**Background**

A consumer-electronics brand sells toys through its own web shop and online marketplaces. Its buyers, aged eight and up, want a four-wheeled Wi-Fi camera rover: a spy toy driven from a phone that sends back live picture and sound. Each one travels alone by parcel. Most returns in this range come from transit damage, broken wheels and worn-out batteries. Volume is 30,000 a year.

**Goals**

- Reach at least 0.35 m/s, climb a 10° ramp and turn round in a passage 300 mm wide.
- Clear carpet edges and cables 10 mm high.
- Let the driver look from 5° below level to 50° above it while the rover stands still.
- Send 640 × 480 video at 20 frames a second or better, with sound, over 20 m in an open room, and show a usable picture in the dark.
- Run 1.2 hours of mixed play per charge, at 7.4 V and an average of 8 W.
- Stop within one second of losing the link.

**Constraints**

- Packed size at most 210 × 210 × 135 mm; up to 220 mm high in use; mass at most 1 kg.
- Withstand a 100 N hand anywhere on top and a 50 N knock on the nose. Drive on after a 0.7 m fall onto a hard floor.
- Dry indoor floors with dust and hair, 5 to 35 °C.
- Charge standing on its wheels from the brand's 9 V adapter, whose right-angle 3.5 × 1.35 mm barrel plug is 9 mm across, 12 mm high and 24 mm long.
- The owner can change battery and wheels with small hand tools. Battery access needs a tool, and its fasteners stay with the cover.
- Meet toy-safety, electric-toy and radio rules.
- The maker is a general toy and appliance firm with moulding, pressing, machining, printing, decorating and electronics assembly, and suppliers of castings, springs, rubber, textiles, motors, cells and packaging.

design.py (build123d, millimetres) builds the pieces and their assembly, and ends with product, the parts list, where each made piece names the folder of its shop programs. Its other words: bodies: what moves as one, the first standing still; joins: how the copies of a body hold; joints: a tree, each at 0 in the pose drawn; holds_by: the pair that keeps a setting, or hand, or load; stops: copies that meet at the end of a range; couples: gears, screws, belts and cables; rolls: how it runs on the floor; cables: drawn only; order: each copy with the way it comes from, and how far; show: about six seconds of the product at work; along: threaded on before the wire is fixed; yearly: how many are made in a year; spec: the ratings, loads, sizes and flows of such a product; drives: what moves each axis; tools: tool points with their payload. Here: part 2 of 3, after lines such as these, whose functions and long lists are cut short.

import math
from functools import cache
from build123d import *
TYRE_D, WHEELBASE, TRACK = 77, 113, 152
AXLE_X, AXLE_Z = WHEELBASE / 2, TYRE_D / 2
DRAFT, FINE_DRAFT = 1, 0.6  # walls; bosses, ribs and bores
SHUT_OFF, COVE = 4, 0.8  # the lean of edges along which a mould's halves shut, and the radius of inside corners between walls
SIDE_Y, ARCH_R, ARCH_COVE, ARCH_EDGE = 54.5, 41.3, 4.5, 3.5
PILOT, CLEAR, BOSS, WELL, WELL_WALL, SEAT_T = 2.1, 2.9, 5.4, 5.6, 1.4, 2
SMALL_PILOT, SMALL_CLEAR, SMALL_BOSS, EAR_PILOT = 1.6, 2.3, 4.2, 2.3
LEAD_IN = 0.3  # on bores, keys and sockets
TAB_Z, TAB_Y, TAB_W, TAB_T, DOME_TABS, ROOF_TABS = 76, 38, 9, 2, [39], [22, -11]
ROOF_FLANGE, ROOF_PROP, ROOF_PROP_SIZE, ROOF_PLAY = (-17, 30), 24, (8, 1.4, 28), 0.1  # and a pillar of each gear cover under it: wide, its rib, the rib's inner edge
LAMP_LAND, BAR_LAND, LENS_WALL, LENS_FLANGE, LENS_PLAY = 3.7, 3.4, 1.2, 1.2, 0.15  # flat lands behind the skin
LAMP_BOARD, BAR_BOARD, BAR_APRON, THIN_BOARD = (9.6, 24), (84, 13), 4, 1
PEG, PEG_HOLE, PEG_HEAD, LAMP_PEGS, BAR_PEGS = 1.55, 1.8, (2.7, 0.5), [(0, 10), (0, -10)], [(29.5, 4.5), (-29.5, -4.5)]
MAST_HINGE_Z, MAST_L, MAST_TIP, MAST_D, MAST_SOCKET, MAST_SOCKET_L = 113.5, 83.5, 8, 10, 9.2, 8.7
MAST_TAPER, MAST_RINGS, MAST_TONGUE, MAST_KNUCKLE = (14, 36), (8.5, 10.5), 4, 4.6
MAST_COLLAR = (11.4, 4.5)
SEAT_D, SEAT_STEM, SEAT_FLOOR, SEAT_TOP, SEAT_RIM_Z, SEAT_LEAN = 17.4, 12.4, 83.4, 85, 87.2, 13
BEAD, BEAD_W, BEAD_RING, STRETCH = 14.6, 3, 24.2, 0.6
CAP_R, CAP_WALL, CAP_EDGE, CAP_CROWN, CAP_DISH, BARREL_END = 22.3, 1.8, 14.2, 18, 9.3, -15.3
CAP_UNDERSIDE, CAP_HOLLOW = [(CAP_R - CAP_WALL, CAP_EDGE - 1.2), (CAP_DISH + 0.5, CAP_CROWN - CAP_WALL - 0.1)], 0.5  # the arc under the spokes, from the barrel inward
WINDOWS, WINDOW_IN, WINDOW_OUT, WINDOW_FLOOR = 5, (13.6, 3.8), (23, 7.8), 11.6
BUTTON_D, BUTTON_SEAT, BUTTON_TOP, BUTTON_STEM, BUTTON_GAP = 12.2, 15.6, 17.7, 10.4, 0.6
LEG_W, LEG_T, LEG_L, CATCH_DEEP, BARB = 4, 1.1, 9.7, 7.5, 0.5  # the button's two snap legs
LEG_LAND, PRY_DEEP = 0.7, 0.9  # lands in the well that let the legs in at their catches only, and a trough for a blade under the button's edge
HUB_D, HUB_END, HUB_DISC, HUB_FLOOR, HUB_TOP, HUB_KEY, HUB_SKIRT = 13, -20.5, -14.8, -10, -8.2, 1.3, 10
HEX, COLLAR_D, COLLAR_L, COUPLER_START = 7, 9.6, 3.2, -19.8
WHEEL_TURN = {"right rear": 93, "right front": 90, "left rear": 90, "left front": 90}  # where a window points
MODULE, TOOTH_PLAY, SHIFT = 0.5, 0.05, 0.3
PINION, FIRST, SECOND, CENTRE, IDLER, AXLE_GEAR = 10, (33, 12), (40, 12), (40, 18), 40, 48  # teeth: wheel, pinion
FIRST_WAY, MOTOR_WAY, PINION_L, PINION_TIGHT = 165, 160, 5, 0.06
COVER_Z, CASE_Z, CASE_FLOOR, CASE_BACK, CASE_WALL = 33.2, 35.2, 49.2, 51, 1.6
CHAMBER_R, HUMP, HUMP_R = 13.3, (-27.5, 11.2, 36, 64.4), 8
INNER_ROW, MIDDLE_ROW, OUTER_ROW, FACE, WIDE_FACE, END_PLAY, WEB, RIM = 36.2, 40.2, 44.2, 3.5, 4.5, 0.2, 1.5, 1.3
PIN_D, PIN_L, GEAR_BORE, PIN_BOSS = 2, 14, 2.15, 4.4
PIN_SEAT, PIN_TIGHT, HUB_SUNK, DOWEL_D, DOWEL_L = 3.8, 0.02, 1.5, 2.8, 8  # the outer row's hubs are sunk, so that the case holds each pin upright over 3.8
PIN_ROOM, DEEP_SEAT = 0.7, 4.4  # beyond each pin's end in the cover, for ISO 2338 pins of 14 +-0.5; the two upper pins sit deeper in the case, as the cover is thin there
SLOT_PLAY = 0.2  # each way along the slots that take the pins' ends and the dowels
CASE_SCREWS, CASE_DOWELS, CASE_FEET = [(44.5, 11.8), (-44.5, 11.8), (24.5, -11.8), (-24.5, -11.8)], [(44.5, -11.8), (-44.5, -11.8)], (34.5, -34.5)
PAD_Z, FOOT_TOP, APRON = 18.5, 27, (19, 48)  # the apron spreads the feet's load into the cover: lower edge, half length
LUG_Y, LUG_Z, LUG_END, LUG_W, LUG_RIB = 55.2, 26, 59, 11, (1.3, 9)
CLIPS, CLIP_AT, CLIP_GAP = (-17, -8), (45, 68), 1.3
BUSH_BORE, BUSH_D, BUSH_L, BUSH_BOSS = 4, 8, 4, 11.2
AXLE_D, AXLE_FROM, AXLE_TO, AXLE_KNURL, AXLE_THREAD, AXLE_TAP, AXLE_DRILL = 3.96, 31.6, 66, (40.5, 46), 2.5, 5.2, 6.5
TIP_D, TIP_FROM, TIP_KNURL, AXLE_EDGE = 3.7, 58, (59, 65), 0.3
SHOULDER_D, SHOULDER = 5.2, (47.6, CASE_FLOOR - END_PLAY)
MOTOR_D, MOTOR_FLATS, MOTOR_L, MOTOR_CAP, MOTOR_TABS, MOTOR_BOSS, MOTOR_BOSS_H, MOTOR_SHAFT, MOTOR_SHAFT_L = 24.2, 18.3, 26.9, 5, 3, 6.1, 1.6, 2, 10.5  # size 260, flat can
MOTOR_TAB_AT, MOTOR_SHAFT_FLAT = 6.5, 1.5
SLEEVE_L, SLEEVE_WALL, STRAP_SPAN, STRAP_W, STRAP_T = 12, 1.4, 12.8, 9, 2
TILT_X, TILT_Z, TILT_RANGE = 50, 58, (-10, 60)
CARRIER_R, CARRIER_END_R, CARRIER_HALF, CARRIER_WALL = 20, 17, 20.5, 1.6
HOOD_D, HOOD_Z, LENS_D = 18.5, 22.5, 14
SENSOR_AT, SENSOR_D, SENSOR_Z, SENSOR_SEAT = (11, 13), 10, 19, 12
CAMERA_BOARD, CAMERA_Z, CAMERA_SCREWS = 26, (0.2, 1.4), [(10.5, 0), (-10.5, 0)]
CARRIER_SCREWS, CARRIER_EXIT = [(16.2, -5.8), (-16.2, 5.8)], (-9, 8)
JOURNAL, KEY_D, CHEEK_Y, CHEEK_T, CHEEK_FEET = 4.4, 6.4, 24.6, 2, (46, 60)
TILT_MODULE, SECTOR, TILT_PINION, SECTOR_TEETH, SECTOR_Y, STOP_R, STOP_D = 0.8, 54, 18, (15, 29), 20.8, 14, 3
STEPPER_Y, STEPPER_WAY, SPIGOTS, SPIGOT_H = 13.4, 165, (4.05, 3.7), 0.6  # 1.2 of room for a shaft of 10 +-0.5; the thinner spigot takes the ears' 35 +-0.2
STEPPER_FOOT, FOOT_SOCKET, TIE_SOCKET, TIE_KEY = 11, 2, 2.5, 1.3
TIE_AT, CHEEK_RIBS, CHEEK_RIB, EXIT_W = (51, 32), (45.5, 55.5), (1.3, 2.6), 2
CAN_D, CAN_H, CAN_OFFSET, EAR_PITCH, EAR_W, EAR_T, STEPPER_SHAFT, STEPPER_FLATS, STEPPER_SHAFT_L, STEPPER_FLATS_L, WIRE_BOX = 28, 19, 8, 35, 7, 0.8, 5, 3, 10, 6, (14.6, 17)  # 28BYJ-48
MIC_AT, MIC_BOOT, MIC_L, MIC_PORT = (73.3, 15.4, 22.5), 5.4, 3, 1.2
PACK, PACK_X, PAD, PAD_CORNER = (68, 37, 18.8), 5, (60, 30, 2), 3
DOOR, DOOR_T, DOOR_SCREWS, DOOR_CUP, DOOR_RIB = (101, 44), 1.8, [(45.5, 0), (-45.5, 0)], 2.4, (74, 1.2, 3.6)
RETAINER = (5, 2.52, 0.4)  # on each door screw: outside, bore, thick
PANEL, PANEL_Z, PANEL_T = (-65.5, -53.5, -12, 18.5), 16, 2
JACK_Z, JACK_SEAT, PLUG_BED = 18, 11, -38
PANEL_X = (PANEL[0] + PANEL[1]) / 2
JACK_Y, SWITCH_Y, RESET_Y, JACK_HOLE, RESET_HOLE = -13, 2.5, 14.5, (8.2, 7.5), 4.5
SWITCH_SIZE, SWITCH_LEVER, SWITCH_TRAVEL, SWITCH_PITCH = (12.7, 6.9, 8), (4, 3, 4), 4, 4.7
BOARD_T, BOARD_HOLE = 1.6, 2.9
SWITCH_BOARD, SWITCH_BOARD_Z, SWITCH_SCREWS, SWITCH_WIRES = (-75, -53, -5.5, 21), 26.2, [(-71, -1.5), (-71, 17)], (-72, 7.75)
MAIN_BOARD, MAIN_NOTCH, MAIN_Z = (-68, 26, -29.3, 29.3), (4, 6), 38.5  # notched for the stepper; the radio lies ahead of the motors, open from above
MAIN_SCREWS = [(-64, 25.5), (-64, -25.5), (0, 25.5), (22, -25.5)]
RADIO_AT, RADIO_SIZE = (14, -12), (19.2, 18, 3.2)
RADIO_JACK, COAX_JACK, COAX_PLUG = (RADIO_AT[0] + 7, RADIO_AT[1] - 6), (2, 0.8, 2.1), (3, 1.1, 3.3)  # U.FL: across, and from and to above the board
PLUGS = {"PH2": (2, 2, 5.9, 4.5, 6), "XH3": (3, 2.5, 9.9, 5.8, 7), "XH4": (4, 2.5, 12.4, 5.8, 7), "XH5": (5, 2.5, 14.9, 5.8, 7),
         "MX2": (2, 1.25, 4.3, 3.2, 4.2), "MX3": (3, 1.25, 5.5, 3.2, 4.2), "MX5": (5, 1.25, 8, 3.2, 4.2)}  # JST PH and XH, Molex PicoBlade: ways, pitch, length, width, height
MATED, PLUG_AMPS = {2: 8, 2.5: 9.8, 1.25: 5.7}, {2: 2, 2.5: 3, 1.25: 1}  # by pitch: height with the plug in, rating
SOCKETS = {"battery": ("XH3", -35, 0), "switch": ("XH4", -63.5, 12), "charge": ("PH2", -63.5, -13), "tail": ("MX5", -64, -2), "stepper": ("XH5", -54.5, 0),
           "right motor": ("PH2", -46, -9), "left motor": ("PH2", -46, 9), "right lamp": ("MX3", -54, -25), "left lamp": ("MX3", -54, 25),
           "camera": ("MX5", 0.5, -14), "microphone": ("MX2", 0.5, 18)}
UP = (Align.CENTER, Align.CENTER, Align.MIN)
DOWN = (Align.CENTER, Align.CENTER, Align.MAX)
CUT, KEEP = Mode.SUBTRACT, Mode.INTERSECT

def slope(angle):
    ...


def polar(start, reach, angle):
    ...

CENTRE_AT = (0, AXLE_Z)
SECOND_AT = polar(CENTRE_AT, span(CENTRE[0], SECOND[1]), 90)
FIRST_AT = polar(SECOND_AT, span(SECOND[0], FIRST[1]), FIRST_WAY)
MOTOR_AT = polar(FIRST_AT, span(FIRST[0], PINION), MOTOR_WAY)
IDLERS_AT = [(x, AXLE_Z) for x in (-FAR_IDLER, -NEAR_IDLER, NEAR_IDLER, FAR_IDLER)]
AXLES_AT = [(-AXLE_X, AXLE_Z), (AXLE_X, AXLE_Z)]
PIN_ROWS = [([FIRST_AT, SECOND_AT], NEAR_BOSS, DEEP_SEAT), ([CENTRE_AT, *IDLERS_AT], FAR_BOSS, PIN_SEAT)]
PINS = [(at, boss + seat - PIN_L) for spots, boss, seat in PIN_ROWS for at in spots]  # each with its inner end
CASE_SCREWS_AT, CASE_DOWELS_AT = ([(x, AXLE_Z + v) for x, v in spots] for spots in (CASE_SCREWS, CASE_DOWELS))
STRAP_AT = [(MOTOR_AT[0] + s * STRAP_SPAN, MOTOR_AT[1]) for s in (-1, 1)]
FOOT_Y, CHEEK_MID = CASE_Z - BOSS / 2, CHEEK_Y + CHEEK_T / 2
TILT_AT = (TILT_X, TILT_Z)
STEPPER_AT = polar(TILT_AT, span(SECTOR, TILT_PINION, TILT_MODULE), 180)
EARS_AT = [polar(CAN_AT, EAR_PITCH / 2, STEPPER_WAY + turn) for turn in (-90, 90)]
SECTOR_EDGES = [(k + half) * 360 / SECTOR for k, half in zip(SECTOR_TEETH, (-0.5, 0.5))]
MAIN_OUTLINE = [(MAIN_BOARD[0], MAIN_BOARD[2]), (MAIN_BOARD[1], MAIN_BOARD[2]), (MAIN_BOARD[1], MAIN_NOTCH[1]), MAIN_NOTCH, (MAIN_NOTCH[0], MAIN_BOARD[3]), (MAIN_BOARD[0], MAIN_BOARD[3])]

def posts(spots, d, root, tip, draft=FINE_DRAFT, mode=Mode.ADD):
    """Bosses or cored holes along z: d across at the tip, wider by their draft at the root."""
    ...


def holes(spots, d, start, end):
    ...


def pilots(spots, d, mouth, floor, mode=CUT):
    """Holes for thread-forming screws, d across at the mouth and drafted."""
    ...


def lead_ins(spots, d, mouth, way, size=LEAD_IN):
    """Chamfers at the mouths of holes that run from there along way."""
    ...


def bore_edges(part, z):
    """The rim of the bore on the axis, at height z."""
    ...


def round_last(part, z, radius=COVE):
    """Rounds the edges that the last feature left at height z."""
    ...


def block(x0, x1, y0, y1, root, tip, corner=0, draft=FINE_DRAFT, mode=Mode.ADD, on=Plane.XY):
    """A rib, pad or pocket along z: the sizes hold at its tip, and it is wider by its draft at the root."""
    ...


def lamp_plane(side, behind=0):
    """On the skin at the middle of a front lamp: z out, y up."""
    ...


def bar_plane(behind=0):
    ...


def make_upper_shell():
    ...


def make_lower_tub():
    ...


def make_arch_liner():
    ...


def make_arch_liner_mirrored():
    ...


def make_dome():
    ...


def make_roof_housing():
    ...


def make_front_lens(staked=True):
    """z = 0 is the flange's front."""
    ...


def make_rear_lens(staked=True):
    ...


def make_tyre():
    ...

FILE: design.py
@cache
def hubcap_windows():
    with BuildPart() as windows:
        with BuildSketch(Plane.XY.offset(WINDOW_FLOOR)):
            with PolarLocations(0, WINDOWS):
                Polygon((WINDOW_IN[0], -WINDOW_IN[1]), (WINDOW_OUT[0], -WINDOW_OUT[1]), WINDOW_OUT, WINDOW_IN, align=None)
            fillet([v for v in vertices() if math.hypot(v.X, v.Y) < WINDOW_IN[0] + 2], 1.2)
        extrude(amount=CAP_CROWN - WINDOW_FLOOR + 1, taper=-DRAFT)
    return windows.part


@cache
def hubcap_catches():
    """Two slots up the wall of the screw well; the button's barbs catch under their ends."""
    with BuildPart() as slots:
        low, ledge, inner = HUB_TOP - 1, BUTTON_SEAT - CATCH_DEEP, BUTTON_STEM / 2 - BARB
        block(-BUTTON_STEM / 2 - 2.5, BUTTON_STEM / 2 + 2.5, -LEG_W / 2 - 0.2, LEG_W / 2 + 0.2, low, ledge)
        foot = inner - (ledge - low) * slope(SHUT_OFF)
        block(-foot, foot, -LEG_W, LEG_W, ledge, low, draft=SHUT_OFF, mode=CUT)
    return slots.part


def make_hubcap_rim():
    """The white five-spoke face and the barrel that carries the tyre; the wheel screw sits in its middle well."""
    bore, well, ring = CAP_R - CAP_WALL, BUTTON_STEM / 2, BEAD - BEAD_W - 0.1
    mouth, trough = BUTTON_D / 2 + BUTTON_GAP, BUTTON_SEAT - PRY_DEEP
    with BuildPart() as lands:
        posts([(0, 0)], BUTTON_STEM + 0.4, HUB_TOP + 1, BUTTON_SEAT, 0)
        pilots([(0, 0)], BUTTON_STEM - 2 * LEG_LAND, BUTTON_SEAT, HUB_TOP + 1)
        block(-mouth, mouth, -LEG_W / 2 - 0.1, LEG_W / 2 + 0.1, BUTTON_SEAT, HUB_TOP + 1, mode=CUT)
    with BuildPart() as rim:
        with BuildSketch(Plane.XZ):
            with BuildLine():
                Polyline((CAP_R, CAP_EDGE), (CAP_R, ring), (BEAD_RING, ring - 0.1), (BEAD_RING, ring - 1.2), (CAP_R, ring - 1.3), (CAP_R, 1.3 - ring), (BEAD_RING, 1.2 - ring),
                         (BEAD_RING, 0.1 - ring), (CAP_R, -ring), (CAP_R, BARREL_END), (bore + 0.3, BARREL_END), CAP_UNDERSIDE[0])
                SagittaArc(*CAP_UNDERSIDE, -CAP_HOLLOW)
                Polyline(CAP_UNDERSIDE[1], (mouth + 1.3, trough - 0.8), (well + 1.6, trough - 1.8), (well + 1.3, HUB_TOP), (1.4, HUB_TOP), (1.4, HUB_TOP + CAP_WALL), (well - 0.25, HUB_TOP + CAP_WALL),
                         (well, BUTTON_SEAT - 3), (well, BUTTON_SEAT), (well + 0.4, BUTTON_SEAT), (well + 0.8, trough), (mouth - 0.05, trough), (mouth, BUTTON_TOP - 0.7))
                SagittaArc((mouth, BUTTON_TOP - 0.7), (CAP_DISH, CAP_CROWN), 0.25)
                SagittaArc((CAP_DISH, CAP_CROWN), (CAP_R, CAP_EDGE), 0.7)
            make_face()
        revolve(axis=Axis.Z)
        add(lands.part)
        for k in range(WINDOWS):  # ribs behind the spokes, which key into the hub
            block(bore - 1.4, bore + 0.6, -HUB_KEY / 2 + 0.1, HUB_KEY / 2 - 0.1, CAP_EDGE, HUB_DISC + 2.2, draft=0.5, on=Plane.XY.rotated((0, 0, (k + 0.5) * 360 / WINDOWS)))
        add(hubcap_windows(), mode=CUT)
        add(hubcap_catches(), mode=CUT)
    return rim.part


def make_wheel_hub():
    """The red cup that lines the barrel behind the windows, and its hub; the socket takes a 7 mm hexagon."""
    edge, top = CAP_R - CAP_WALL - 0.1, HUB_DISC + CAP_WALL
    with BuildPart() as hub:
        posts([(0, 0)], 2 * edge, HUB_DISC, HUB_SKIRT)
        pilots([(0, 0)], 2 * edge - 2.4, HUB_SKIRT, top)
        round_last(hub, top)
        for k in range(WINDOWS):
            block(edge - 1.9, edge + 2, -HUB_KEY / 2 - 0.05, HUB_KEY / 2 + 0.05, HUB_SKIRT, HUB_DISC + 2, mode=CUT, on=Plane.XY.rotated((0, 0, (k + 0.5) * 360 / WINDOWS)))
        posts([(0, 0)], HUB_D, HUB_DISC, HUB_END, DRAFT)
        posts([(0, 0)], HEX + 4.4, top, HUB_TOP, DRAFT)
        round_last(hub, top)
        posts([(0, 0)], COLLAR_D + 0.4, HUB_END, COUPLER_START + COLLAR_L + 0.2, mode=CUT)
        with BuildSketch(Plane.XY.offset(COUPLER_START + COLLAR_L)):
            RegularPolygon(HEX / 2 + 0.12, 6, major_radius=False)
        extrude(amount=HUB_FLOOR - COUPLER_START - COLLAR_L, taper=FINE_DRAFT, mode=CUT)
        holes([(0, 0)], AXLE_THREAD + 0.3, HUB_FLOOR - 1, HUB_TOP + 1)
    return hub.part


def make_centre_button():
    """z = 0 is its seat. The barbs lead in at 20 degrees and let go at 45, so it can be prised out over the wheel screw."""
    high, leg = BUTTON_TOP - BUTTON_SEAT, BUTTON_STEM / 2 - 0.1
    with BuildPart() as button:
        with BuildSketch(Plane.XZ):
            Polygon((leg - LEG_T - 0.1, 0), (leg - LEG_T, -LEG_L), (leg - 0.1, -LEG_L), (leg + BARB, -CATCH_DEEP - BARB), (leg, -CATCH_DEEP), (leg, 0), align=None)
        revolve(axis=Axis.Z)
        with BuildSketch(Plane.YZ):
            Rectangle(LEG_W, LEG_L, align=(Align.CENTER, Align.MAX))
            chamfer(vertices().group_by(Axis.Y)[0], 2 * LEAD_IN)
        extrude(amount=BUTTON_D, both=True, mode=KEEP)
        with BuildSketch(Plane.XZ):
            with BuildLine():
                Polyline((0, high), (0, high - 1.7), (leg - LEG_T - 0.4, high - 1.9), (leg - LEG_T - 0.3, 0), (BUTTON_D / 2, 0), (BUTTON_D / 2, high - 0.7))
                TangentArc((0, high), (BUTTON_D / 2, high - 0.7), tangent=(1, 0))
            make_face()
        revolve(axis=Axis.Z)
    return button.part


def make_wheel_coupler():
    """z = 0 is its inner end; it is pressed on the axle's knurled tip, flush with its end."""
    long = HUB_FLOOR - COUPLER_START
    with BuildPart() as coupler:
        posts([(0, 0)], COLLAR_D - 0.1, 0, COLLAR_L, DRAFT)
        with BuildSketch(Plane.XY.offset(COLLAR_L)):
            RegularPolygon(HEX / 2 + 0.03, 6, major_radius=False)
        extrude(amount=long - COLLAR_L, taper=FINE_DRAFT)
        chamfer(coupler.edges().group_by(Axis.Z)[-1], 0.3)
        holes([(0, 0)], TIP_D - 0.08, 0, long)
        holes([(0, 0)], AXLE_D + 0.12, 0, TIP_FROM - TRACK / 2 - COUPLER_START)
        lead_ins([(0, 0)], AXLE_D + 0.12, 0, 1)
    return coupler.part


def make_stub_axle():
    """z = 0 is its inner end; knurled where gear and coupler sit. The gear is pressed home against the shoulder. The tip is thinner, so that its knurl passes through the bush."""
    long = AXLE_TO - AXLE_FROM
    with BuildPart() as axle:
        Cylinder(AXLE_D / 2, TIP_FROM - AXLE_FROM, align=UP)
        Cylinder(TIP_D / 2, long, align=UP)
        ends = axle.edges().filter_by(GeomType.CIRCLE).group_by(Axis.Z)
        chamfer(ends[0] + ends[-1], AXLE_EDGE)
        posts([(0, 0)], SHOULDER_D, *(out - AXLE_FROM for out in SHOULDER), 0)
        holes([(0, 0)], AXLE_THREAD, long, long - AXLE_TAP)
        holes([(0, 0)], AXLE_THREAD - 0.45, long, long - AXLE_DRILL)
    return axle.part


# ======== Gears

def root_radius(teeth, shift=0, module=MODULE):
    return module * (teeth / 2 - 1.25 + shift)


@cache
def toothed(teeth, shift=0, module=MODULE):
    """An involute outline of 20 degrees, a tooth on +x."""
    pressure = math.radians(20)
    base, root, tip = module * teeth / 2 * math.cos(pressure), root_radius(teeth, shift, module), module * (teeth / 2 + 1 + shift - 0.06 * (shift > 0))
    involute = lambda a: math.tan(a) - a
    half = lambda r: math.degrees((math.pi / 2 + 2 * shift * math.tan(pressure) - TOOTH_PLAY / MODULE) / teeth + involute(pressure) - involute(math.acos(min(base / r, 1))))
    low = max(base, root + 0.05)
    at = lambda r, side, step=0: polar((0, 0), r, step * 360 / teeth + side * half(r))
    with BuildLine() as tooth:
        for side in (-1, 1):
            Line(at(root, side), at(low, side))
            ThreePointArc(at(low, side), at((low + tip) / 2, side), at(tip, side))
        Line(at(tip, -1), at(tip, 1))
        Line(at(root, 1), at(root, -1, 1))
    with BuildSketch() as gear:
        make_face([edge.rotate(Axis.Z, k * 360 / teeth) for k in range(teeth) for edge in tooth.edges()])
    return gear.sketch


def cored(teeth, shift, hub, face, floor, module=MODULE):
    """Leaves a rim and a hub, joined by the web."""
    with BuildSketch(Plane.XY.offset(face)) as ring:
        Circle(root_radius(teeth, shift, module) - RIM)
        Circle(hub / 2, mode=CUT)
    extrude(ring.sketch, floor - face, mode=CUT)


def compound_gear(wheel, pinion, long, pinion_shift, sunk=0):
    with BuildPart() as gear:
        extrude(toothed(wheel, -SHIFT), FACE)
        cored(wheel, -SHIFT, PIN_BOSS, 0, FACE - WEB)
        extrude(toothed(pinion, pinion_shift).moved(Pos(0, 0, FACE)), long - FACE)
        if sunk:
            holes([(0, 0)], PIN_BOSS + 0.6, long, long - sunk)
        holes([(0, 0)], GEAR_BORE, 0, long)
        lead_ins([(0, 0)], GEAR_BORE, 0, 1)
        lead_ins([(0, 0)], GEAR_BORE, long - sunk, -1)
    return gear.part


def make_first_gear():
    return compound_gear(*FIRST, MIDDLE_ROW + FACE - INNER_ROW, SHIFT)


def make_second_gear():
    return compound_gear(*SECOND, MIDDLE_ROW + FACE - INNER_ROW, SHIFT)


def make_centre_gear():
    return compound_gear(*CENTRE, OUTER_ROW + WIDE_FACE - MIDDLE_ROW, 0, HUB_SUNK)


def make_idler_gear():
    with BuildPart() as gear:
        extrude(toothed(IDLER), WIDE_FACE)
        cored(IDLER, 0, PIN_BOSS + 0.6, 0, WIDE_FACE - HUB_SUNK - WEB)
        holes([(0, 0)], 2 * (root_radius(IDLER) - RIM), WIDE_FACE, WIDE_FACE - HUB_SUNK)
        posts([(0, 0)], PIN_BOSS + 0.6, 0, -HUB_SUNK, 0)
        holes([(0, 0)], GEAR_BORE, -HUB_SUNK, WIDE_FACE)
        lead_ins([(0, 0)], GEAR_BORE, WIDE_FACE - HUB_SUNK, -1)
    return gear.part


def make_axle_gear():
    """Its hub and the axle's shoulder fill the room between the two bushes, and so locate the axle."""
    top = SHOULDER[0] - OUTER_ROW
    with BuildPart() as gear:
        extrude(toothed(AXLE_GEAR), WIDE_FACE)
        cored(AXLE_GEAR, 0, BUSH_D - 0.6, 0, top - WEB)
        holes([(0, 0)], 2 * (root_radius(AXLE_GEAR) - RIM), WIDE_FACE, top)
        posts([(0, 0)], BUSH_D - 1, 0, CASE_Z + END_PLAY - OUTER_ROW)
        holes([(0, 0)], AXLE_D - 0.08, CASE_Z - OUTER_ROW, top)
        posts([(0, 0)], AXLE_D + 0.06, CASE_Z - OUTER_ROW, AXLE_KNURL[0] - OUTER_ROW, mode=CUT)  # it grips on the knurl only
        lead_ins([(0, 0)], AXLE_D - 0.08, top, -1)
    return gear.part


def shaft_outline(tight=0):
    """The flatted end of a drive motor's shaft."""
    with BuildSketch() as outline:
        Circle((MOTOR_SHAFT - tight) / 2)
        with Locations((MOTOR_SHAFT_FLAT - MOTOR_SHAFT - tight / 2, 0)):
            Rectangle(MOTOR_SHAFT, 2 * MOTOR_SHAFT, mode=KEEP)
    return outline.sketch


def make_motor_pinion():
    """The shaft's flat drives it over its whole length, and it is pressed home to the flat's end."""
    with BuildPart() as gear:
        extrude(toothed(PINION, SHIFT), PINION_L)
        extrude(shaft_outline(PINION_TIGHT), PINION_L, mode=CUT)
        chamfer(bore_edges(gear, 0), LEAD_IN)
    return gear.part


# ======== Gearbox

def chamber(grow, root, tip, mode=Mode.ADD):
    """The outline round the gear train, drafted from root to tip."""
    r = CHAMBER_R + grow
    block(-AXLE_X - r, AXLE_X + r, AXLE_Z - r, AXLE_Z + r, root, tip, r - 0.05, mode=mode)
    block(HUMP[0] - grow, HUMP[1] + grow, HUMP[2], HUMP[3] + grow, root, tip, HUMP_R + grow, mode=mode)


def slots(spots, d, root, tip, draft=FINE_DRAFT):
    """Cored slots, d wide at the tip. They point at the centre gear's pin, so case and cover may shrink unequally and still close."""
    high = abs(tip - root)
    with BuildSketch() as mouth:
        SlotCenterToCenter(2 * SLOT_PLAY, d + 2 * high * slope(draft))
    core = extrude(mouth.sketch, high, taper=draft, mode=Mode.PRIVATE).rotate(Axis.X, 180 * (tip < root))
    with Locations(*[Location((x, y, root), math.degrees(math.atan2(y - CENTRE_AT[1], x - CENTRE_AT[0]))) for x, y in spots]):
        add(core, mode=CUT)


def bush_seats(mouth, way):
    holes(AXLES_AT, BUSH_D - 0.06, mouth, mouth + way * BUSH_L)
    posts(AXLES_AT, BUSH_D - 0.06, mouth, mouth + way * 1.1, 10, CUT)  # lead-in


@cache
def make_gear_case_right():
    with BuildPart() as case:
        chamber(CASE_WALL, CASE_Z, CASE_BACK)
        fillet(case.faces().sort_by(Axis.Z)[-1].edges(), COVE + CASE_WALL)
        chamber(0, CASE_Z, CASE_FLOOR, CUT)
        fillet(case.faces().filter_by(Plane.XY).sort_by(Axis.Z)[-2].edges(), COVE)
        posts(CASE_SCREWS_AT + CASE_DOWELS_AT, BOSS - 0.2, CASE_FLOOR, CASE_Z)
        pilots(CASE_SCREWS_AT, PILOT, CASE_Z, CASE_FLOOR)
        slots(CASE_DOWELS_AT, DOWEL_D + 0.08 - 2 * (CASE_FLOOR - CASE_Z) * slope(FINE_DRAFT), CASE_Z, CASE_FLOOR)
        slots(CASE_DOWELS_AT, DOWEL_D + 0.06, CASE_Z, CASE_Z + LEAD_IN, 45)
        for spots, boss, _ in PIN_ROWS:
            posts(spots, PIN_BOSS, CASE_FLOOR, boss)
        posts([MOTOR_AT], PIN_BOSS - 1.4, CASE_FLOOR, MIDDLE_ROW + FACE + 0.8)  # keeps the pinion from creeping off its shaft
        posts([CENTRE_AT, *IDLERS_AT], PIN_BOSS + 0.6, CASE_BACK, CASE_BACK + 1)
        block(-LUG_W / 2, LUG_W / 2, LUG_Z + 0.06, LUG_Z + 0.06 + SEAT_T, CASE_BACK - COVE, LUG_END)  # the third foot, which holds the wheels' side down
        for s in (-1, 1):
            block(s * (LUG_W / 2 - LUG_RIB[0]), s * LUG_W / 2, LUG_Z + 0.06, LUG_Z + LUG_RIB[1], CASE_BACK - COVE, LUG_END)
        block(-CLEAR / 2, CLEAR / 2, LUG_Z - 1, LUG_Z + SEAT_T + 1, LUG_END, LUG_Y - CLEAR / 2, mode=CUT)
        out, up = CLIP_AT
        for x in CLIPS:  # they grip the front lamp's lead
            block(x - 0.7, x + 0.7, HUMP[3] + 0.8, up + 2.3, CASE_Z, out + 2.5)
            block(x - 2, x + 2, up - CLIP_GAP / 2, up + CLIP_GAP / 2, out + 2.5, out - 0.8, mode=CUT)
        for spots, boss, seat in PIN_ROWS:
            holes(spots, PIN_D - PIN_TIGHT, CASE_Z, boss + seat)
            lead_ins(spots, PIN_D - PIN_TIGHT, boss, 1)
        posts(AXLES_AT, BUSH_BOSS - 0.1, CASE_BACK, SIDE_Y)
        round_last(case, CASE_BACK)
        bush_seats(CASE_FLOOR, 1)
        holes(AXLES_AT, BUSH_BORE + 1, CASE_FLOOR, SIDE_Y)
    return case.part


def motor_outline(grow):
    with BuildSketch() as outline:
        Circle(MOTOR_D / 2 + grow)
        Rectangle(2 * MOTOR_D, MOTOR_FLATS + 2 * grow, mode=KEEP)
    return outline.sketch


@cache
def motor_pocket():
    """The sleeve's bore, from its mouth; its corner is a little tighter than the can's edge."""
    with BuildPart() as pocket:
        extrude(motor_outline(0.2), SLEEVE_L, taper=FINE_DRAFT)
        round_last(pocket, SLEEVE_L)
    return pocket.part


@cache
def foot_pins(places, mid):
    """The holes for the screws that come up through the tub's floor."""
    with BuildPart() as pins:
        with Locations(*[Location((x, FOOT_TOP - 1.4, mid), (90, 0, 0)) for x in places]):
            Cylinder(PILOT / 2, FOOT_TOP - PAD_Z, align=UP)
    return pins.part


def feet(places, mid):
    with Locations(*[Location((x, PAD_Z, mid), (-90, 0, 0)) for x in places]):
        Cylinder(BOSS / 2, FOOT_TOP - PAD_Z, align=UP)
    add(foot_pins(places, mid), mode=CUT)


@cache
def make_gear_cover_right():
    """Closes the case, holds the motor in a sleeve, and props the roof housing. Its long dowels find the case before any pin or axle meets it.
    Only the centre gear's pin ends in a round hole; the idlers' teeth push their pins against the flanks of their slots."""
    (mx, my), end = MOTOR_AT, COVER_Z - MOTOR_L
    (prop_w, rib, rib_edge), prop_top = ROOF_PROP_SIZE, TAB_Z - TAB_T - ROOF_PLAY
    with BuildPart() as cover:
        with BuildSketch(Plane.XY.offset(COVER_Z)):
            grow = CASE_WALL + 0.15
            with Locations(CENTRE_AT):
                SlotCenterToCenter(WHEELBASE, 2 * (CHAMBER_R + grow))
            with Locations(((HUMP[0] + HUMP[1]) / 2, (HUMP[2] + HUMP[3] + grow) / 2)):
                RectangleRounded(HUMP[1] - HUMP[0] + 2 * grow, HUMP[3] - HUMP[2] + grow, HUMP_R + grow)
            with Locations(MOTOR_AT):
                RectangleRounded(2 * (STRAP_SPAN + COVE) + BOSS + 0.8, MOTOR_D + 2 * (SLEEVE_WALL + COVE) + 0.8, 6)
            Polygon((-APRON[1], FOOT_TOP), (-CASE_FEET[0] - 2, APRON[0]), (CASE_FEET[0] + 2, APRON[0]), (APRON[1], FOOT_TOP), align=None)
            with Locations((ROOF_PROP, prop_top)):
                Rectangle(prop_w, prop_top - AXLE_Z, align=(Align.CENTER, Align.MAX))
        extrude(amount=CASE_Z - COVER_Z)
        block(ROOF_PROP - rib / 2, ROOF_PROP + rib / 2, AXLE_Z + 6, prop_top - 0.06, COVER_Z, rib_edge)
        fillet(cover.edges(Select.LAST).filter_by(Axis.Y).group_by(Axis.Z)[-1].sort_by(SortBy.LENGTH)[-2:], COVE)
        posts([SECOND_AT], PIN_BOSS, COVER_Z, COVER_Z - 0.4)
        sleeve = Location((mx, my, COVER_Z), (180, 0, 90))
        add(sleeve * extrude(motor_outline(SLEEVE_WALL + 0.3), SLEEVE_L, taper=FINE_DRAFT, mode=Mode.PRIVATE))
        round_last(cover, COVER_Z)
        posts(STRAP_AT, BOSS - 0.2, COVER_Z, end + 0.05)
        add(Location((mx, my, COVER_Z - SLEEVE_L), (0, 0, 90)) * motor_pocket(), mode=CUT)
        holes([MOTOR_AT], MOTOR_BOSS + 0.1, COVER_Z, CASE_Z)
        pilots(STRAP_AT, PILOT, end, end + 8)
        posts(STRAP_AT, 2.5, CASE_Z, end + 9.5, mode=CUT)
        for (at, pin_end), row in zip(PINS, (INNER_ROW, INNER_ROW, MIDDLE_ROW, *[OUTER_ROW - HUB_SUNK] * len(IDLERS_AT))):
            posts([at], PIN_BOSS, CASE_Z, row - END_PLAY)
            for d, root, tip, draft in ((PIN_D + 0.02, row, pin_end - PIN_ROOM, FINE_DRAFT), (PIN_D + 0.04, row - END_PLAY, row - END_PLAY - 0.5, 45)):  # the pin's seat and its lead-in
                if at == CENTRE_AT:
                    posts([at], d, root, tip, draft, CUT)
                else:
                    slots([at], d, root, tip, draft)
        posts(CASE_DOWELS_AT, DOWEL_D - 2 * (DOWEL_L - 1) * slope(FINE_DRAFT), CASE_Z, CASE_Z + DOWEL_L - 1)
        posts(CASE_DOWELS_AT, DOWEL_D - 0.9, CASE_Z + DOWEL_L - 1, CASE_Z + DOWEL_L, 20)
        holes(CASE_SCREWS_AT, CLEAR, COVER_Z, CASE_Z)
        posts(AXLES_AT, BUSH_BOSS - 0.1, COVER_Z, CASE_Z - BUSH_L - 1.2)
        round_last(cover, COVER_Z)
        bush_seats(CASE_Z, -1)
        for x in CASE_FEET:
            block(x - BOSS / 2, x + BOSS / 2, PAD_Z + 0.06, FOOT_TOP, CASE_Z, CASE_Z - BOSS)
        add(foot_pins(CASE_FEET, FOOT_Y), mode=CUT)
    return cover.part


def make_gear_case_left():
    with BuildPart() as case:
        add(mirror(make_gear_case_right(), Plane.YZ, mode=Mode.PRIVATE))
    return case.part


def make_gear_cover_left():
    with BuildPart() as cover:
        add(mirror(make_gear_cover_right(), Plane.YZ, mode=Mode.PRIVATE))
    return cover.part


def make_motor_strap():
    with BuildPart() as strap:
        with BuildSketch():
            SlotOverall(2 * STRAP_SPAN + BOSS + 1, STRAP_W)
            Circle(MOTOR_BOSS / 2 + 0.1, mode=CUT)
            with Locations((STRAP_SPAN, 0), (-STRAP_SPAN, 0)):
                Circle(CLEAR / 2, mode=CUT)
        extrude(amount=STRAP_T)
    return strap.part


# ======== Camera carrier and tilt drive

@cache
def barrel(depth):
    """A half of the carrier, or its room."""
    half = CARRIER_HALF + 1
    with BuildPart() as body:
        with BuildSketch():
            with BuildLine():
                ThreePointArc((-half, CARRIER_END_R - depth), (0, CARRIER_R - depth), (half, CARRIER_END_R - depth))
                Polyline((half, CARRIER_END_R - depth), (half, 0), (-half, 0), (-half, CARRIER_END_R - depth))
            make_face()
        revolve(axis=Axis.X, revolution_arc=180)
        side = CARRIER_HALF - depth - 25 * slope(DRAFT)
        block(-side, side, -25, 25, 0, 25, draft=DRAFT, mode=KEEP)
    return body.part


def make_carrier_front():
    with BuildPart() as room:
        add(barrel(CARRIER_WALL))
        posts(CAMERA_SCREWS, SMALL_BOSS, CARRIER_R, CAMERA_Z[1], mode=CUT)
        posts(CARRIER_SCREWS, SMALL_BOSS + 1.4, CARRIER_R, 0, mode=CUT)
        posts([SENSOR_AT], SENSOR_D - 1.6, CARRIER_R, SENSOR_SEAT, mode=CUT)
    with BuildPart() as front:
        add(barrel(0))
        posts([(0, 0)], HOOD_D, 8, HOOD_Z, 2)
        fillet(front.edges().group_by(Axis.Z)[-1], 0.8)
        posts([SENSOR_AT], SENSOR_D, 2, SENSOR_Z, DRAFT)
        add(room.part, mode=CUT)
        posts([(0, 0)], LENS_D + 0.5, 8, HOOD_Z, mode=CUT)
        posts([SENSOR_AT], 6.2, 0, SENSOR_SEAT, mode=CUT)
        holes([SENSOR_AT], 5.2, SENSOR_SEAT, SENSOR_Z)
        posts([SENSOR_AT], 5.6, SENSOR_Z, SENSOR_SEAT + 2.8, 14, CUT)  # the light sensor's funnel
        pilots(CAMERA_SCREWS, SMALL_PILOT, CAMERA_Z[1], CAMERA_Z[1] + 8.5)
        pilots(CARRIER_SCREWS, SMALL_PILOT, 0, 11.5)
        for s in (-1, 1):  # trunnions; the flats drive the sector
            with BuildSketch(Plane.YZ.offset(s * (CARRIER_HALF - CARRIER_WALL + 0.2))):
                Circle(KEY_D / 2)
                Rectangle(KEY_D, JOURNAL + 0.2, mode=KEEP)
            extrude(amount=s * (CHEEK_Y - END_PLAY - CARRIER_HALF + CARRIER_WALL - 0.2))
            chamfer(front.edges().group_by(Axis.X)[-(s > 0)], LEAD_IN)
            with BuildSketch(Plane.YZ.offset(s * (CHEEK_Y - END_PLAY - LEAD_IN))):
                Circle(JOURNAL / 2)
            extrude(amount=s * (CHEEK_T + 0.6 + LEAD_IN))
            chamfer(front.edges().group_by(Axis.X)[-(s > 0)], 0.4)
    return front.part


@cache
def trunnion_notches():
    with BuildPart() as notches:
        for s in (-1, 1):
            block(s * (CARRIER_HALF - CARRIER_WALL - 0.1), s * (CARRIER_HALF + 1), -KEY_D / 2 - 0.1, KEY_D / 2 + 0.1, 0, JOURNAL / 2 + 0.2)
    return notches.part


def make_carrier_back():
    """z points rearward, so x is turned round."""
    screws = [(-x, y) for x, y in CARRIER_SCREWS]
    with BuildPart() as room:
        add(barrel(CARRIER_WALL))
        posts(screws, SMALL_BOSS + 2.2, CARRIER_R, 0, mode=CUT)
    with BuildPart() as back:
        add(barrel(0))
        add(room.part, mode=CUT)
        posts(screws, SMALL_BOSS, CARRIER_R, CARRIER_WALL, mode=CUT)
        holes(screws, SMALL_CLEAR, 0, CARRIER_WALL)
        x, y = CARRIER_EXIT  # the camera's lead is laid into this slit, which grips it
        block(-x - EXIT_W / 2, -x + EXIT_W / 2, y - 1.2, CARRIER_R + 3, CARRIER_R, 0, EXIT_W / 2 - 0.1, mode=CUT)
        add(trunnion_notches(), mode=CUT)
    return back.part


def make_tilt_sector():
    (first, last), hub = SECTOR_EDGES, SECTOR_Y + FACE - CARRIER_HALF
    with BuildPart() as sector:
        with BuildSketch():
            add(toothed(SECTOR, 0, TILT_MODULE))
            Polygon((0, 0), polar((0, 0), 40, first), polar((0, 0), 40, (first + last) / 2), polar((0, 0), 40, last), align=None, mode=KEEP)
            Circle(KEY_D / 2 + 2)
        extrude(amount=FACE)
        with BuildSketch(Plane.XY.offset(WEB)):
            Circle(root_radius(SECTOR, 0, TILT_MODULE) - 1.8)
            Circle(KEY_D / 2 + 2.2, mode=CUT)
            apex = polar((0, 0), 2.4, (first + last) / 2)
            Polygon(apex, polar(apex, 40, first), polar(apex, 40, (first + last) / 2), polar(apex, 40, last), align=None, mode=KEEP)
        extrude(amount=FACE, mode=CUT)
        posts([(0, 0)], KEY_D + 3, FACE, hub, 0)  # it is pressed home against the carrier's side
        with BuildSketch():
            Circle(KEY_D / 2 - 0.03)
            Rectangle(JOURNAL + 0.14, KEY_D, mode=KEEP)
        extrude(amount=hub, mode=CUT)
        chamfer(bore_edges(sector, hub), LEAD_IN)
    return sector.part

def make_tilt_pinion():
    with BuildPart() as pinion:
        extrude(toothed(TILT_PINION, 0, TILT_MODULE), FACE)
        cored(TILT_PINION, 0, STEPPER_SHAFT + 2.4, 0, FACE - WEB, TILT_MODULE)
        posts([(0, 0)], STEPPER_SHAFT + 3, FACE, STEPPER_FLATS_L, DRAFT)
        with BuildSketch():
            Circle(STEPPER_SHAFT / 2)
            Rectangle(STEPPER_SHAFT, STEPPER_FLATS - 0.06, mode=KEEP)
        extrude(amount=STEPPER_FLATS_L, mode=CUT)
        chamfer(bore_edges(pinion, STEPPER_FLATS_L), LEAD_IN)  # it stops on the ends of the shaft's flats
    return pinion.part


def cheek_outline():
    low = FOOT_TOP - 2
    with BuildSketch() as outline:
        Polygon((CHEEK_FEET[0] - 4, low), (CHEEK_FEET[1] + 1.5, low), (TILT_X + 6.5, TILT_Z + 6), (TILT_X - 6.5, TILT_Z + 6), align=None)
        fillet(outline.vertices().group_by(Axis.Y)[-1], 5)
    return outline.sketch


def cheek_ribs(side, *more):
    thick, high = CHEEK_RIB
    for x in (*CHEEK_RIBS, *more):
        block(x - thick / 2, x + thick / 2, FOOT_TOP - 1, TILT_Z, side * (CHEEK_Y + CHEEK_T), side * (CHEEK_Y + CHEEK_T + high))


def make_tilt_cheek():
    """The right bearing of the camera; x forward, y up, z to the right. Its post is screwed to the bracket's, so the trunnions can't spring out."""
    with BuildPart() as cheek:
        extrude(cheek_outline().moved(Pos(0, 0, CHEEK_Y)), CHEEK_T)
        holes([TILT_AT], JOURNAL + 0.2, CHEEK_Y, CHEEK_Y + CHEEK_T)
        cheek_ribs(1)
        posts([TIE_AT], WELL + 2 * WELL_WALL, CHEEK_Y, -TIE_SOCKET)
        posts([TIE_AT], BOSS + 0.15, -TIE_SOCKET, 0, mode=CUT)  # the bracket's post and its key enter this socket
        lead_ins([TIE_AT], BOSS + 0.2, -TIE_SOCKET, 1)
        block(TIE_AT[0] - TIE_KEY / 2 - 0.06, TIE_AT[0] + TIE_KEY / 2 + 0.06, TIE_AT[1], TIE_AT[1] - BOSS, -TIE_SOCKET, 0, draft=2, mode=CUT)
        posts([TIE_AT], WELL, CHEEK_Y + CHEEK_T, SEAT_T, mode=CUT)
        holes([TIE_AT], CLEAR, 0, SEAT_T)
        feet(CHEEK_FEET, CHEEK_MID)
    return cheek.part


def make_tilt_bracket():
    """The left bearing, with the stepper's posts, a third foot under them and the two end stops; axes as for the cheek."""
    aside = math.degrees(math.asin(STOP_D / 2 / STOP_R))
    stops = [polar(TILT_AT, STOP_R, SECTOR_EDGES[0] + TILT_RANGE[0] - aside - 0.3), polar(TILT_AT, STOP_R, SECTOR_EDGES[1] + TILT_RANGE[1] + aside + 0.3)]
    (ax, ay), (bx, by) = EARS_AT
    with BuildPart() as bracket:
        with BuildSketch(Plane.XY.offset(-CHEEK_Y - CHEEK_T)):
            add(cheek_outline())
            Polygon((bx - 3, by - 3.8), (TILT_X, by - 3.8), (TILT_X + 6, TILT_Z + STOP_R + 3), (ax - 3, ay + 4.2), (bx - 4, by + 2), align=None)
            Polygon((STEPPER_FOOT - 4, FOOT_TOP - 2), (STEPPER_FOOT + 4, FOOT_TOP - 2), (STEPPER_FOOT + 16, by - 3.8), (bx - 3, by - 3.8), align=None)
        extrude(amount=CHEEK_T)
        posts(EARS_AT, BOSS + 0.4, -CHEEK_Y, -STEPPER_Y)
        for ear, spigot in zip(EARS_AT, SPIGOTS):  # they enter the ears' holes and so set the mesh
            posts([ear], spigot, -STEPPER_Y, SPIGOT_H - STEPPER_Y, 0)
        pilots(EARS_AT, EAR_PILOT, SPIGOT_H - STEPPER_Y, -CHEEK_Y)
        cheek_ribs(-1, STEPPER_FOOT)
        posts([TIE_AT], BOSS, -CHEEK_Y, 0)
        block(TIE_AT[0] - TIE_KEY / 2, TIE_AT[0] + TIE_KEY / 2, TIE_AT[1], TIE_AT[1] - BOSS / 2 - WELL_WALL, -CHEEK_Y, -0.2)
        pilots([TIE_AT], PILOT, 0, -8)
        posts([TIE_AT], 2.6, -CHEEK_Y - CHEEK_T, -9.5, mode=CUT)
        posts(stops, STOP_D, -CHEEK_Y, -SECTOR_Y - 0.8, 0)
        holes([TILT_AT], JOURNAL + 0.2, -CHEEK_Y, -CHEEK_Y - CHEEK_T)
        feet((*CHEEK_FEET, STEPPER_FOOT), -CHEEK_MID)
    return bracket.part


# ======== Battery door, pad and boards

def make_battery_door():
    with BuildPart() as door:
        with BuildSketch():
            RectangleRounded(*DOOR, 4)
        extrude(amount=DOOR_T)
        long, thick, high = DOOR_RIB
        for s in (-1, 1):  # under the pack's round edges; they keep the door flat against the pad
            block(-long / 2, long / 2, s * (PACK[1] / 2 - thick), s * PACK[1] / 2, DOOR_T, DOOR_T + high)
        posts(DOOR_SCREWS, 7.8, DOOR_T, DOOR_T + DOOR_CUP)
        posts(DOOR_SCREWS, WELL - 0.2, 0, DOOR_CUP + 0.2, mode=CUT)
        holes(DOOR_SCREWS, CLEAR, 0, DOOR_T + DOOR_CUP)
        holes(DOOR_SCREWS, RETAINER[0] + 0.3, DOOR_T + DOOR_CUP, DOOR_T + DOOR_CUP - RETAINER[2] - 0.05)
    return door.part


def make_battery_pad():
    with BuildPart() as pad:
        with BuildSketch():
            RectangleRounded(*PAD[:2], PAD_CORNER)
        extrude(amount=PAD[2])
    return pad.part


def bare_board(x0, x1, y0, y1, thick, corner, spots, d):
    with BuildPart() as board:
        block(x0, x1, y0, y1, 0, thick, corner, draft=0)
        holes(spots, d, 0, thick)
    return board.part


def make_main_board():
    with BuildPart() as board:
        with BuildSketch():
            Polygon(*MAIN_OUTLINE, align=None)
            fillet(vertices(), 2)
        extrude(amount=BOARD_T)
        holes(MAIN_SCREWS, BOARD_HOLE, 0, BOARD_T)
    return board.part


def make_switch_board():
    with BuildPart() as board:
        add(bare_board(*SWITCH_BOARD, BOARD_T, 2, SWITCH_SCREWS, BOARD_HOLE))
        holes([(PANEL_X, SWITCH_Y + k * SWITCH_PITCH) for k in (-1, 0, 1)], 1.6, 0, BOARD_T)
    return board.part


def make_front_lamp_board():
    return bare_board(*(s * v / 2 for v in LAMP_BOARD for s in (-1, 1)), THIN_BOARD, 3, LAMP_PEGS, PEG_HOLE)


def make_rear_lamp_board():
    long, high = BAR_BOARD
    return bare_board(-long / 2, long / 2, -high / 2 - BAR_APRON, high / 2, THIN_BOARD, 2, BAR_PEGS, PEG_HOLE)


# ======== Bought parts

def make_screw(d, long, head, high, point):
    """A cross-recessed pan head; the shank points to -z."""
    with BuildPart() as screw:
        Cylinder(head / 2, high, align=UP)
        fillet(screw.edges().group_by(Axis.Z)[-1], high / 2)
        Cylinder(d / 2, long - point, align=DOWN)
        with Locations((0, 0, point - long)):
            Cone(max(d / 2 - point / 2, d / 10), d / 2, point, align=DOWN)
        with Locations((0, 0, high)):
            for turn in (0, 90):
                Box(head / 2, head / 8, high / 2, rotation=(0, 0, turn), align=DOWN, mode=CUT)
    return screw.part


def make_tapping_screw(d, long):
    return make_screw(d, long, 1.9 * d, 0.83 * d, 0.8 * d)


def make_dowel(d, long):
    with BuildPart() as pin:
        Cylinder(d / 2, long, align=UP)
        chamfer(pin.edges().filter_by(GeomType.CIRCLE), d / 10)
    return pin.part


def make_screw_retainer():
    """It is pushed over the thread behind the door, and keeps the undone screw there."""
    outside, bore, thick = RETAINER
    with BuildPart() as washer:
        Cylinder(outside / 2, thick, align=UP)
        holes([(0, 0)], bore, 0, thick)
    return washer.part


def make_bush():
    with BuildPart() as bush:
        Cylinder(BUSH_D / 2, BUSH_L, align=UP)
        Cylinder(BUSH_BORE / 2, BUSH_L, align=UP, mode=CUT)
        chamfer(bush.edges().filter_by(GeomType.CIRCLE), 0.2)
    return bush.part


def make_drive_motor():
    with BuildPart() as motor:
        extrude(motor_outline(0), MOTOR_CAP - MOTOR_L)
        fillet(motor.faces().sort_by(Axis.Z)[-1].edges(), 0.9)
        extrude(motor_outline(-0.5).moved(Pos(0, 0, MOTOR_CAP - MOTOR_L)), -MOTOR_CAP)
        Cylinder(MOTOR_BOSS / 2, MOTOR_BOSS_H, align=UP)
        Cylinder(MOTOR_SHAFT / 2 + 0.02, 2 * MOTOR_BOSS_H + 2, mode=CUT)
        with Locations((0, 0, -MOTOR_L)):
            Cylinder(MOTOR_BOSS / 2, MOTOR_TABS / 2, align=DOWN)
            with Locations((MOTOR_TAB_AT, 0), (-MOTOR_TAB_AT, 0)):
                Box(0.4, MOTOR_D / 10, MOTOR_TABS, align=DOWN)  # terminals
    return motor.part


def make_drive_motor_shaft():
    with BuildPart() as shaft:
        posts([(0, 0)], MOTOR_SHAFT, -2.5, MOTOR_SHAFT_L - PINION_L, 0)
        extrude(shaft_outline().moved(Pos(0, 0, MOTOR_SHAFT_L - PINION_L)), PINION_L)
        chamfer(shaft.edges().group_by(Axis.Z)[-1], 0.2)
    return shaft.part


def make_tilt_stepper():
    ears = [(s * EAR_PITCH / 2, -CAN_OFFSET) for s in (-1, 1)]
    with BuildPart() as motor:
        posts([(0, -CAN_OFFSET)], CAN_D, -CAN_H, 0, 0)
        fillet(motor.edges().group_by(Axis.Z)[0], 0.8)
        with BuildSketch():
            with Locations((0, -CAN_OFFSET)):
                SlotCenterToCenter(EAR_PITCH, EAR_W)
        extrude(amount=-EAR_T)
        Cylinder(4.5, 1.5, align=UP)
        holes(ears, 4.2, -EAR_T, 0)
        Cylinder(STEPPER_SHAFT / 2 + 0.05, 12, mode=CUT)
    return motor.part


def make_tilt_stepper_cover():
    with BuildPart() as cover:
        block(-WIRE_BOX[0] / 2, WIRE_BOX[0] / 2, -CAN_OFFSET - WIRE_BOX[1], -CAN_OFFSET, 1 - CAN_H, -1.5, 1, draft=0)
        holes([(0, -CAN_OFFSET)], CAN_D, -CAN_H, 0)
    return cover.part


def make_tilt_stepper_shaft():
    with BuildPart() as shaft:
        posts([(0, 0)], STEPPER_SHAFT, -5.5, STEPPER_SHAFT_L, 0)
        for s in (-1, 1):
            block(-3, 3, s * STEPPER_FLATS / 2, s * 3, STEPPER_SHAFT_L - STEPPER_FLATS_L, STEPPER_SHAFT_L, draft=0, mode=CUT)
        chamfer(shaft.edges().group_by(Axis.Z)[-1], LEAD_IN)
    return shaft.part


def make_camera_board():
    with BuildPart() as board:
        block(*(s * CAMERA_BOARD / 2 for s in (-1, 1, -1, 1)), *CAMERA_Z, 2, draft=0)
        holes(CAMERA_SCREWS, SMALL_CLEAR, *CAMERA_Z)
        block(-4, 4, -4, 4, CAMERA_Z[0], CAMERA_Z[0] - 1, draft=0)  # encoder chip
        x, y = CARRIER_EXIT
        block(x - 1.6, x + 1.6, y - 4, y + 4, CAMERA_Z[0], CAMERA_Z[0] - 4.2, draft=0)  # its lead's header
    return board.part


def make_camera_lens():
    """An M12 lens in its holder."""
    with BuildPart() as lens:
        block(-7, 7, -7, 7, CAMERA_Z[1], 6, 1, draft=0)
        posts([(0, 0)], 12, 6, 18, 0)
        posts([(0, 0)], LENS_D, 18, HOOD_Z - 0.5, 0)
        posts([(0, 0)], 5, HOOD_Z - 0.5, HOOD_Z - 2, 60, CUT)
        with Locations((0, 0, HOOD_Z - 5.2)):
            Sphere(4)
    return lens.part


def make_light_sensor():
    with BuildPart() as sensor:
        Cylinder(2.5, 8.6, align=UP)
        fillet(sensor.edges().group_by(Axis.Z)[-1], 2.4)
        Cylinder(2.9, 1, align=UP)
        Box(3, 0.5, 4, align=DOWN)
    return sensor.part


def make_antenna_base():
    """z = 0 is the hinge; the slotted foot snaps behind the socket."""
    shoulder = SEAT_TOP - MAST_HINGE_Z
    catch = shoulder - MAST_SOCKET_L - 0.1
    with BuildPart() as base:
        with BuildSketch(Plane.XZ):
            Circle(MAST_KNUCKLE)
            Rectangle(2 * MAST_KNUCKLE, MAST_D, align=(Align.CENTER, Align.MAX))
            Circle(1, mode=CUT)
        extrude(amount=MAST_TONGUE / 2, both=True)
        Cylinder(MAST_D / 2, 3 * MAST_D, mode=KEEP)
        posts([(0, 0)], MAST_D, -MAST_KNUCKLE - 0.03, shoulder, 0)
        posts([(0, 0)], MAST_COLLAR[0], shoulder, shoulder + MAST_COLLAR[1], 0)
        posts([(0, 0)], MAST_SOCKET - 0.12, shoulder, catch, 0)
        posts([(0, 0)], MAST_SOCKET - 0.8, catch, catch - 2, 20)
        holes([(0, 0)], 6.6, catch - 2, shoulder + 2)
        block(-0.9, 0.9, -6, 6, catch - 2, shoulder - 0.5, draft=0, mode=CUT)
    return base.part


def make_antenna_rod():
    """Its square front corner stops it upright; it folds to -x."""
    with BuildPart() as rod:
        with BuildSketch(Plane.XZ):
            Polygon((0, -MAST_KNUCKLE), (MAST_D / 2, -MAST_KNUCKLE), (MAST_D / 2, MAST_TAPER[0]), (MAST_TIP / 2 + 0.2, MAST_TAPER[1]), (MAST_TIP / 2, MAST_L), (0, MAST_L), align=None)
            fillet(vertices().group_by(Axis.Y)[-1].sort_by(Axis.X)[-1], MAST_TIP / 2 - 0.2)
            with Locations(*[(MAST_TIP / 2 + 0.1, MAST_L - back) for back in MAST_RINGS]):
                Circle(0.4, mode=CUT)
            with Locations((MAST_D / 2, MAST_TAPER[0])):
                Circle(0.25, mode=CUT)
        revolve(axis=Axis.Z)
        with BuildSketch(Plane.XZ):
            Rectangle(MAST_D, MAST_D, align=Align.MAX)
            Circle(MAST_KNUCKLE - 0.02, mode=CUT)
        extrude(amount=MAST_D, both=True, mode=CUT)
        Box(2 * MAST_D, MAST_TONGUE + 0.04, MAST_D + 0.2, mode=CUT)
        Cylinder(0.98, MAST_D - 1, rotation=(90, 0, 0))  # cross pin
    return rod.part


def make_battery_pack():
    with BuildPart() as pack:
        Box(*PACK, align=UP)
        fillet(pack.edges().filter_by(Axis.X), 9)
    return pack.part


def make_power_switch():
    (long, wide, high), (lever, thick, _) = SWITCH_SIZE, SWITCH_LEVER
    with BuildPart() as body:
        Box(long, wide, high, align=UP)
        with Locations((0, 0, high)):
            Box(lever + SWITCH_TRAVEL + 0.1, thick + 0.2, 2, mode=CUT)
        with GridLocations(SWITCH_PITCH, 0, 3, 1):
            Box(1.2, 0.4, 3.2, align=DOWN)
    return body.part


def make_power_switch_lever():
    with BuildPart() as lever:
        with Locations((-SWITCH_TRAVEL / 2, 0, SWITCH_SIZE[2] - 0.95)):
            Box(*SWITCH_LEVER[:2], SWITCH_LEVER[2] + 0.95, align=UP)
    return lever.part


def make_charge_socket():
    with BuildPart() as body:
        Cylinder(4, 12, align=DOWN)
        Box(8, 7.3, 24, mode=KEEP)
        Cylinder(5.1, 1.5, align=UP)
        chamfer(body.edges().group_by(Axis.Z)[-1], 0.5)
        holes([(0, 0)], 3.9, 1.5, -7.5)
    return body.part


def make_charge_socket_contacts():
    with BuildPart() as metal:
        posts([(0, 0)], 1.3, -7.5, 0.5, 0)
        fillet(metal.edges().group_by(Axis.Z)[-1], 0.39)
        with Locations((0, 0, -12)):
            with GridLocations(0, 2.6, 1, 3):
                Box(1.6, 0.3, 5, align=DOWN)  # solder tags
        with Locations(Location((0, 0, -15.25), (90, 0, 0))):
            Cylinder(0.448, 8, mode=CUT)
    return metal.part


def make_charge_socket_nut():
    with BuildPart() as nut:
        with BuildSketch(Plane.XY.offset(-PANEL_T)):
            RegularPolygon(5, 6, major_radius=False, rotation=30)
            Circle(4.02, mode=CUT)
        extrude(amount=-2)
    return nut.part


def make_microphone():
    with BuildPart() as mic:
        Cylinder(MIC_BOOT / 2, MIC_L, align=UP)
        holes([(0, 0)], 2.4, MIC_L, MIC_L - 0.8)
    return mic.part


def make_radio_module():
    long, wide, high = RADIO_SIZE
    with BuildPart() as module:
        Box(long, wide, 0.8, align=UP)
        Box(long - 1.6, wide - 2, high, align=UP)
        x, y = (jack - middle for jack, middle in zip(RADIO_JACK, RADIO_AT))
        block(x - 2.6, x + 3, y - 3, y + 2.6, 0.8, high, draft=0, mode=CUT)
        posts([(x, y)], *COAX_JACK, 0)
    return module.part


def make_antenna_plug():
    wide, low, high = COAX_PLUG
    with BuildPart() as plug:
        posts([(0, 0)], wide, low, high, 0)
        block(0, wide, -wide / 4, wide / 4, high - wide / 2, high, draft=0)  # crimp
        holes([(0, 0)], COAX_JACK[0] - 0.04, low, COAX_JACK[2])
    return plug.part


def make_socket(kind):
    _, _, long, wide, high = PLUGS[kind]
    with BuildPart() as socket:
        Box(long, wide, high, align=UP)
        block(0.5 - long / 2, long / 2 - 0.5, 0.5 - wide / 2, wide / 2 - 0.5, high, 1.5, draft=0, mode=CUT)
        block(-long / 6, long / 6, 0, wide, high, 1.5, draft=0, mode=CUT)  # keyway
    return socket.part


def make_plug(kind):
    _, pitch, long, wide, high = PLUGS[kind]
    with BuildPart() as plug:
        block(0.49 - long / 2, long / 2 - 0.49, 0.49 - wide / 2, wide / 2 - 0.49, 1.5, MATED[pitch], draft=0)
        block(0.1 - long / 6, long / 6 - 0.1, 0, wide / 2, 1.5, MATED[pitch], draft=0)
        block(-long / 2, long / 2, 0.49 - wide / 2, wide / 2 - 0.49, high + 0.5, MATED[pitch], draft=0)  # grip
    return plug.part


# ======== Places

SIDES = {"right": -1, "left": 1}
WHEELS = [(f"{name} {end}", s, x) for name, s in SIDES.items() for end, x in (("rear", -AXLE_X), ("front", AXLE_X))]
RIGHT, LEFT = Location(Plane.XZ), Location(Plane((0, 0, 0), (-1, 0, 0), (0, 1, 0)))
CAMERA = Location(Plane((TILT_X, 0, TILT_Z), (0, 1, 0), (1, 0, 0)))
MAIN_TOP = MAIN_Z + BOARD_T


def on_side(s, at, out, turn=0, inward=False):
    """On a cross axis through at = (x, z), out from the middle on side s, turned from +x toward +z."""
    c, n = polar((0, 0), 1, turn)
    return Location(Plane((at[0], s * out, at[1]), (c, 0, n), (0, -s if inward else s, 0)))


def on_wheels(z, turn=0):
    return [on_side(s, (x, AXLE_Z), TRACK / 2 + z, WHEEL_TURN[name] + turn) for name, s, x in WHEELS]


def from_below(spots, z):
    return [Location((x, y, z), (180, 0, 0)) for x, y in spots]


def meshed(at, teeth, turn, other_at, other_teeth):
    """How the other gear is turned, so that a gap faces each tooth."""
    way = math.degrees(math.atan2(other_at[1] - at[1], other_at[0] - at[0]))
    return way + 180 + (180 - teeth * (turn - way)) / other_teeth


SECOND_TURN = meshed(CENTRE_AT, CENTRE[0], 0, SECOND_AT, SECOND[1])
FIRST_TURN = meshed(SECOND_AT, SECOND[0], SECOND_TURN, FIRST_AT, FIRST[1])
PINION_TURN = meshed(FIRST_AT, FIRST[0], FIRST_TURN, MOTOR_AT, PINION)
NEAR_TURNS = [meshed(CENTRE_AT, CENTRE[1], 0, at, IDLER) for at in IDLERS_AT[1:3]]
FAR_TURNS = [meshed(at, IDLER, turn, far, IDLER) for at, turn, far in zip(IDLERS_AT[1:3], NEAR_TURNS, IDLERS_AT[::3])]
AXLE_TURNS = [meshed(at, IDLER, turn, axle, AXLE_GEAR) for at, turn, axle in zip(IDLERS_AT[::3], FAR_TURNS, AXLES_AT)]
IDLER_TURNS = [FAR_TURNS[0], *NEAR_TURNS, FAR_TURNS[1]]
TILT_PINION_TURN = meshed(TILT_AT, SECTOR, 0, STEPPER_AT, TILT_PINION)


def socket_place(name):
    kind, x, y = SOCKETS[name]
    return Location((x, y, MAIN_Z), (180, 0, 90)) if name == "battery" else Location((x, y, MAIN_TOP), (0, 0, 0 if "lamp" in name else 90))


def sockets(kind):
    return [socket_place(name) for name, (its_kind, _, _) in SOCKETS.items() if its_kind == kind]


if __name__ == "__main__":
    both = SIDES.values()
    screw, small_screw, ear_screw = make_tapping_screw(2.6, 8), make_tapping_screw(2, 8), make_tapping_screw(2.9, 9.5)
    wheel_screw, gear_pin, bush, retainer = make_screw(AXLE_THREAD, 8, 5, 2.1, 0.3), make_dowel(PIN_D, PIN_L), make_bush(), make_screw_retainer()
    liner, liner_mirrored, front_lens, front_board = make_arch_liner(), make_arch_liner_mirrored(), make_front_lens(), make_front_lamp_board()
    tyre, rim, hub, button, coupler, axle = make_tyre(), make_hubcap_rim(), make_wheel_hub(), make_centre_button(), make_wheel_coupler(), make_stub_axle()
    motor, motor_shaft, strap, pinion = make_drive_motor(), make_drive_motor_shaft(), make_motor_strap(), make_motor_pinion()
    first, second, centre, idler, axle_gear = make_first_gear(), make_second_gear(), make_centre_gear(), make_idler_gear(), make_axle_gear()
    socket, plug = ({kind: make(kind) for kind in PLUGS} for make in (make_socket, make_plug))
    here, half_turn = Location(), Location((0, 0, 0), (0, 0, 180))
    stepper, panel = on_side(1, STEPPER_AT, STEPPER_Y, STEPPER_WAY - 90), Location((PANEL_X, JACK_Y, JACK_Z), (180, 0, 0))
    switch = Location((PANEL_X, SWITCH_Y, SWITCH_BOARD_Z), (180, 0, -90))
    assembly = Compound(children=[
        here * make_lower_tub(),  # Lower tub-1
        here * make_upper_shell(),  # Upper shell-1
        *[place * liner for place in (here, half_turn)],  # Arch liner
        *[place * liner_mirrored for place in (here, half_turn)],  # Arch liner mirrored
        here * make_dome(),  # Dome-1
        here * make_roof_housing(),  # Roof housing-1
        *[Location(lamp_plane(s, LAMP_LAND)) * front_lens for s in both],  # Front lens
        *[Location(lamp_plane(s, LAMP_LAND + LENS_FLANGE + THIN_BOARD)) * front_board for s in both],  # Front lamp board
        Location(bar_plane(BAR_LAND)) * make_rear_lens(),  # Rear lens-1
        Location(bar_plane(BAR_LAND + LENS_FLANGE + THIN_BOARD)) * make_rear_lamp_board(),  # Rear lamp board-1
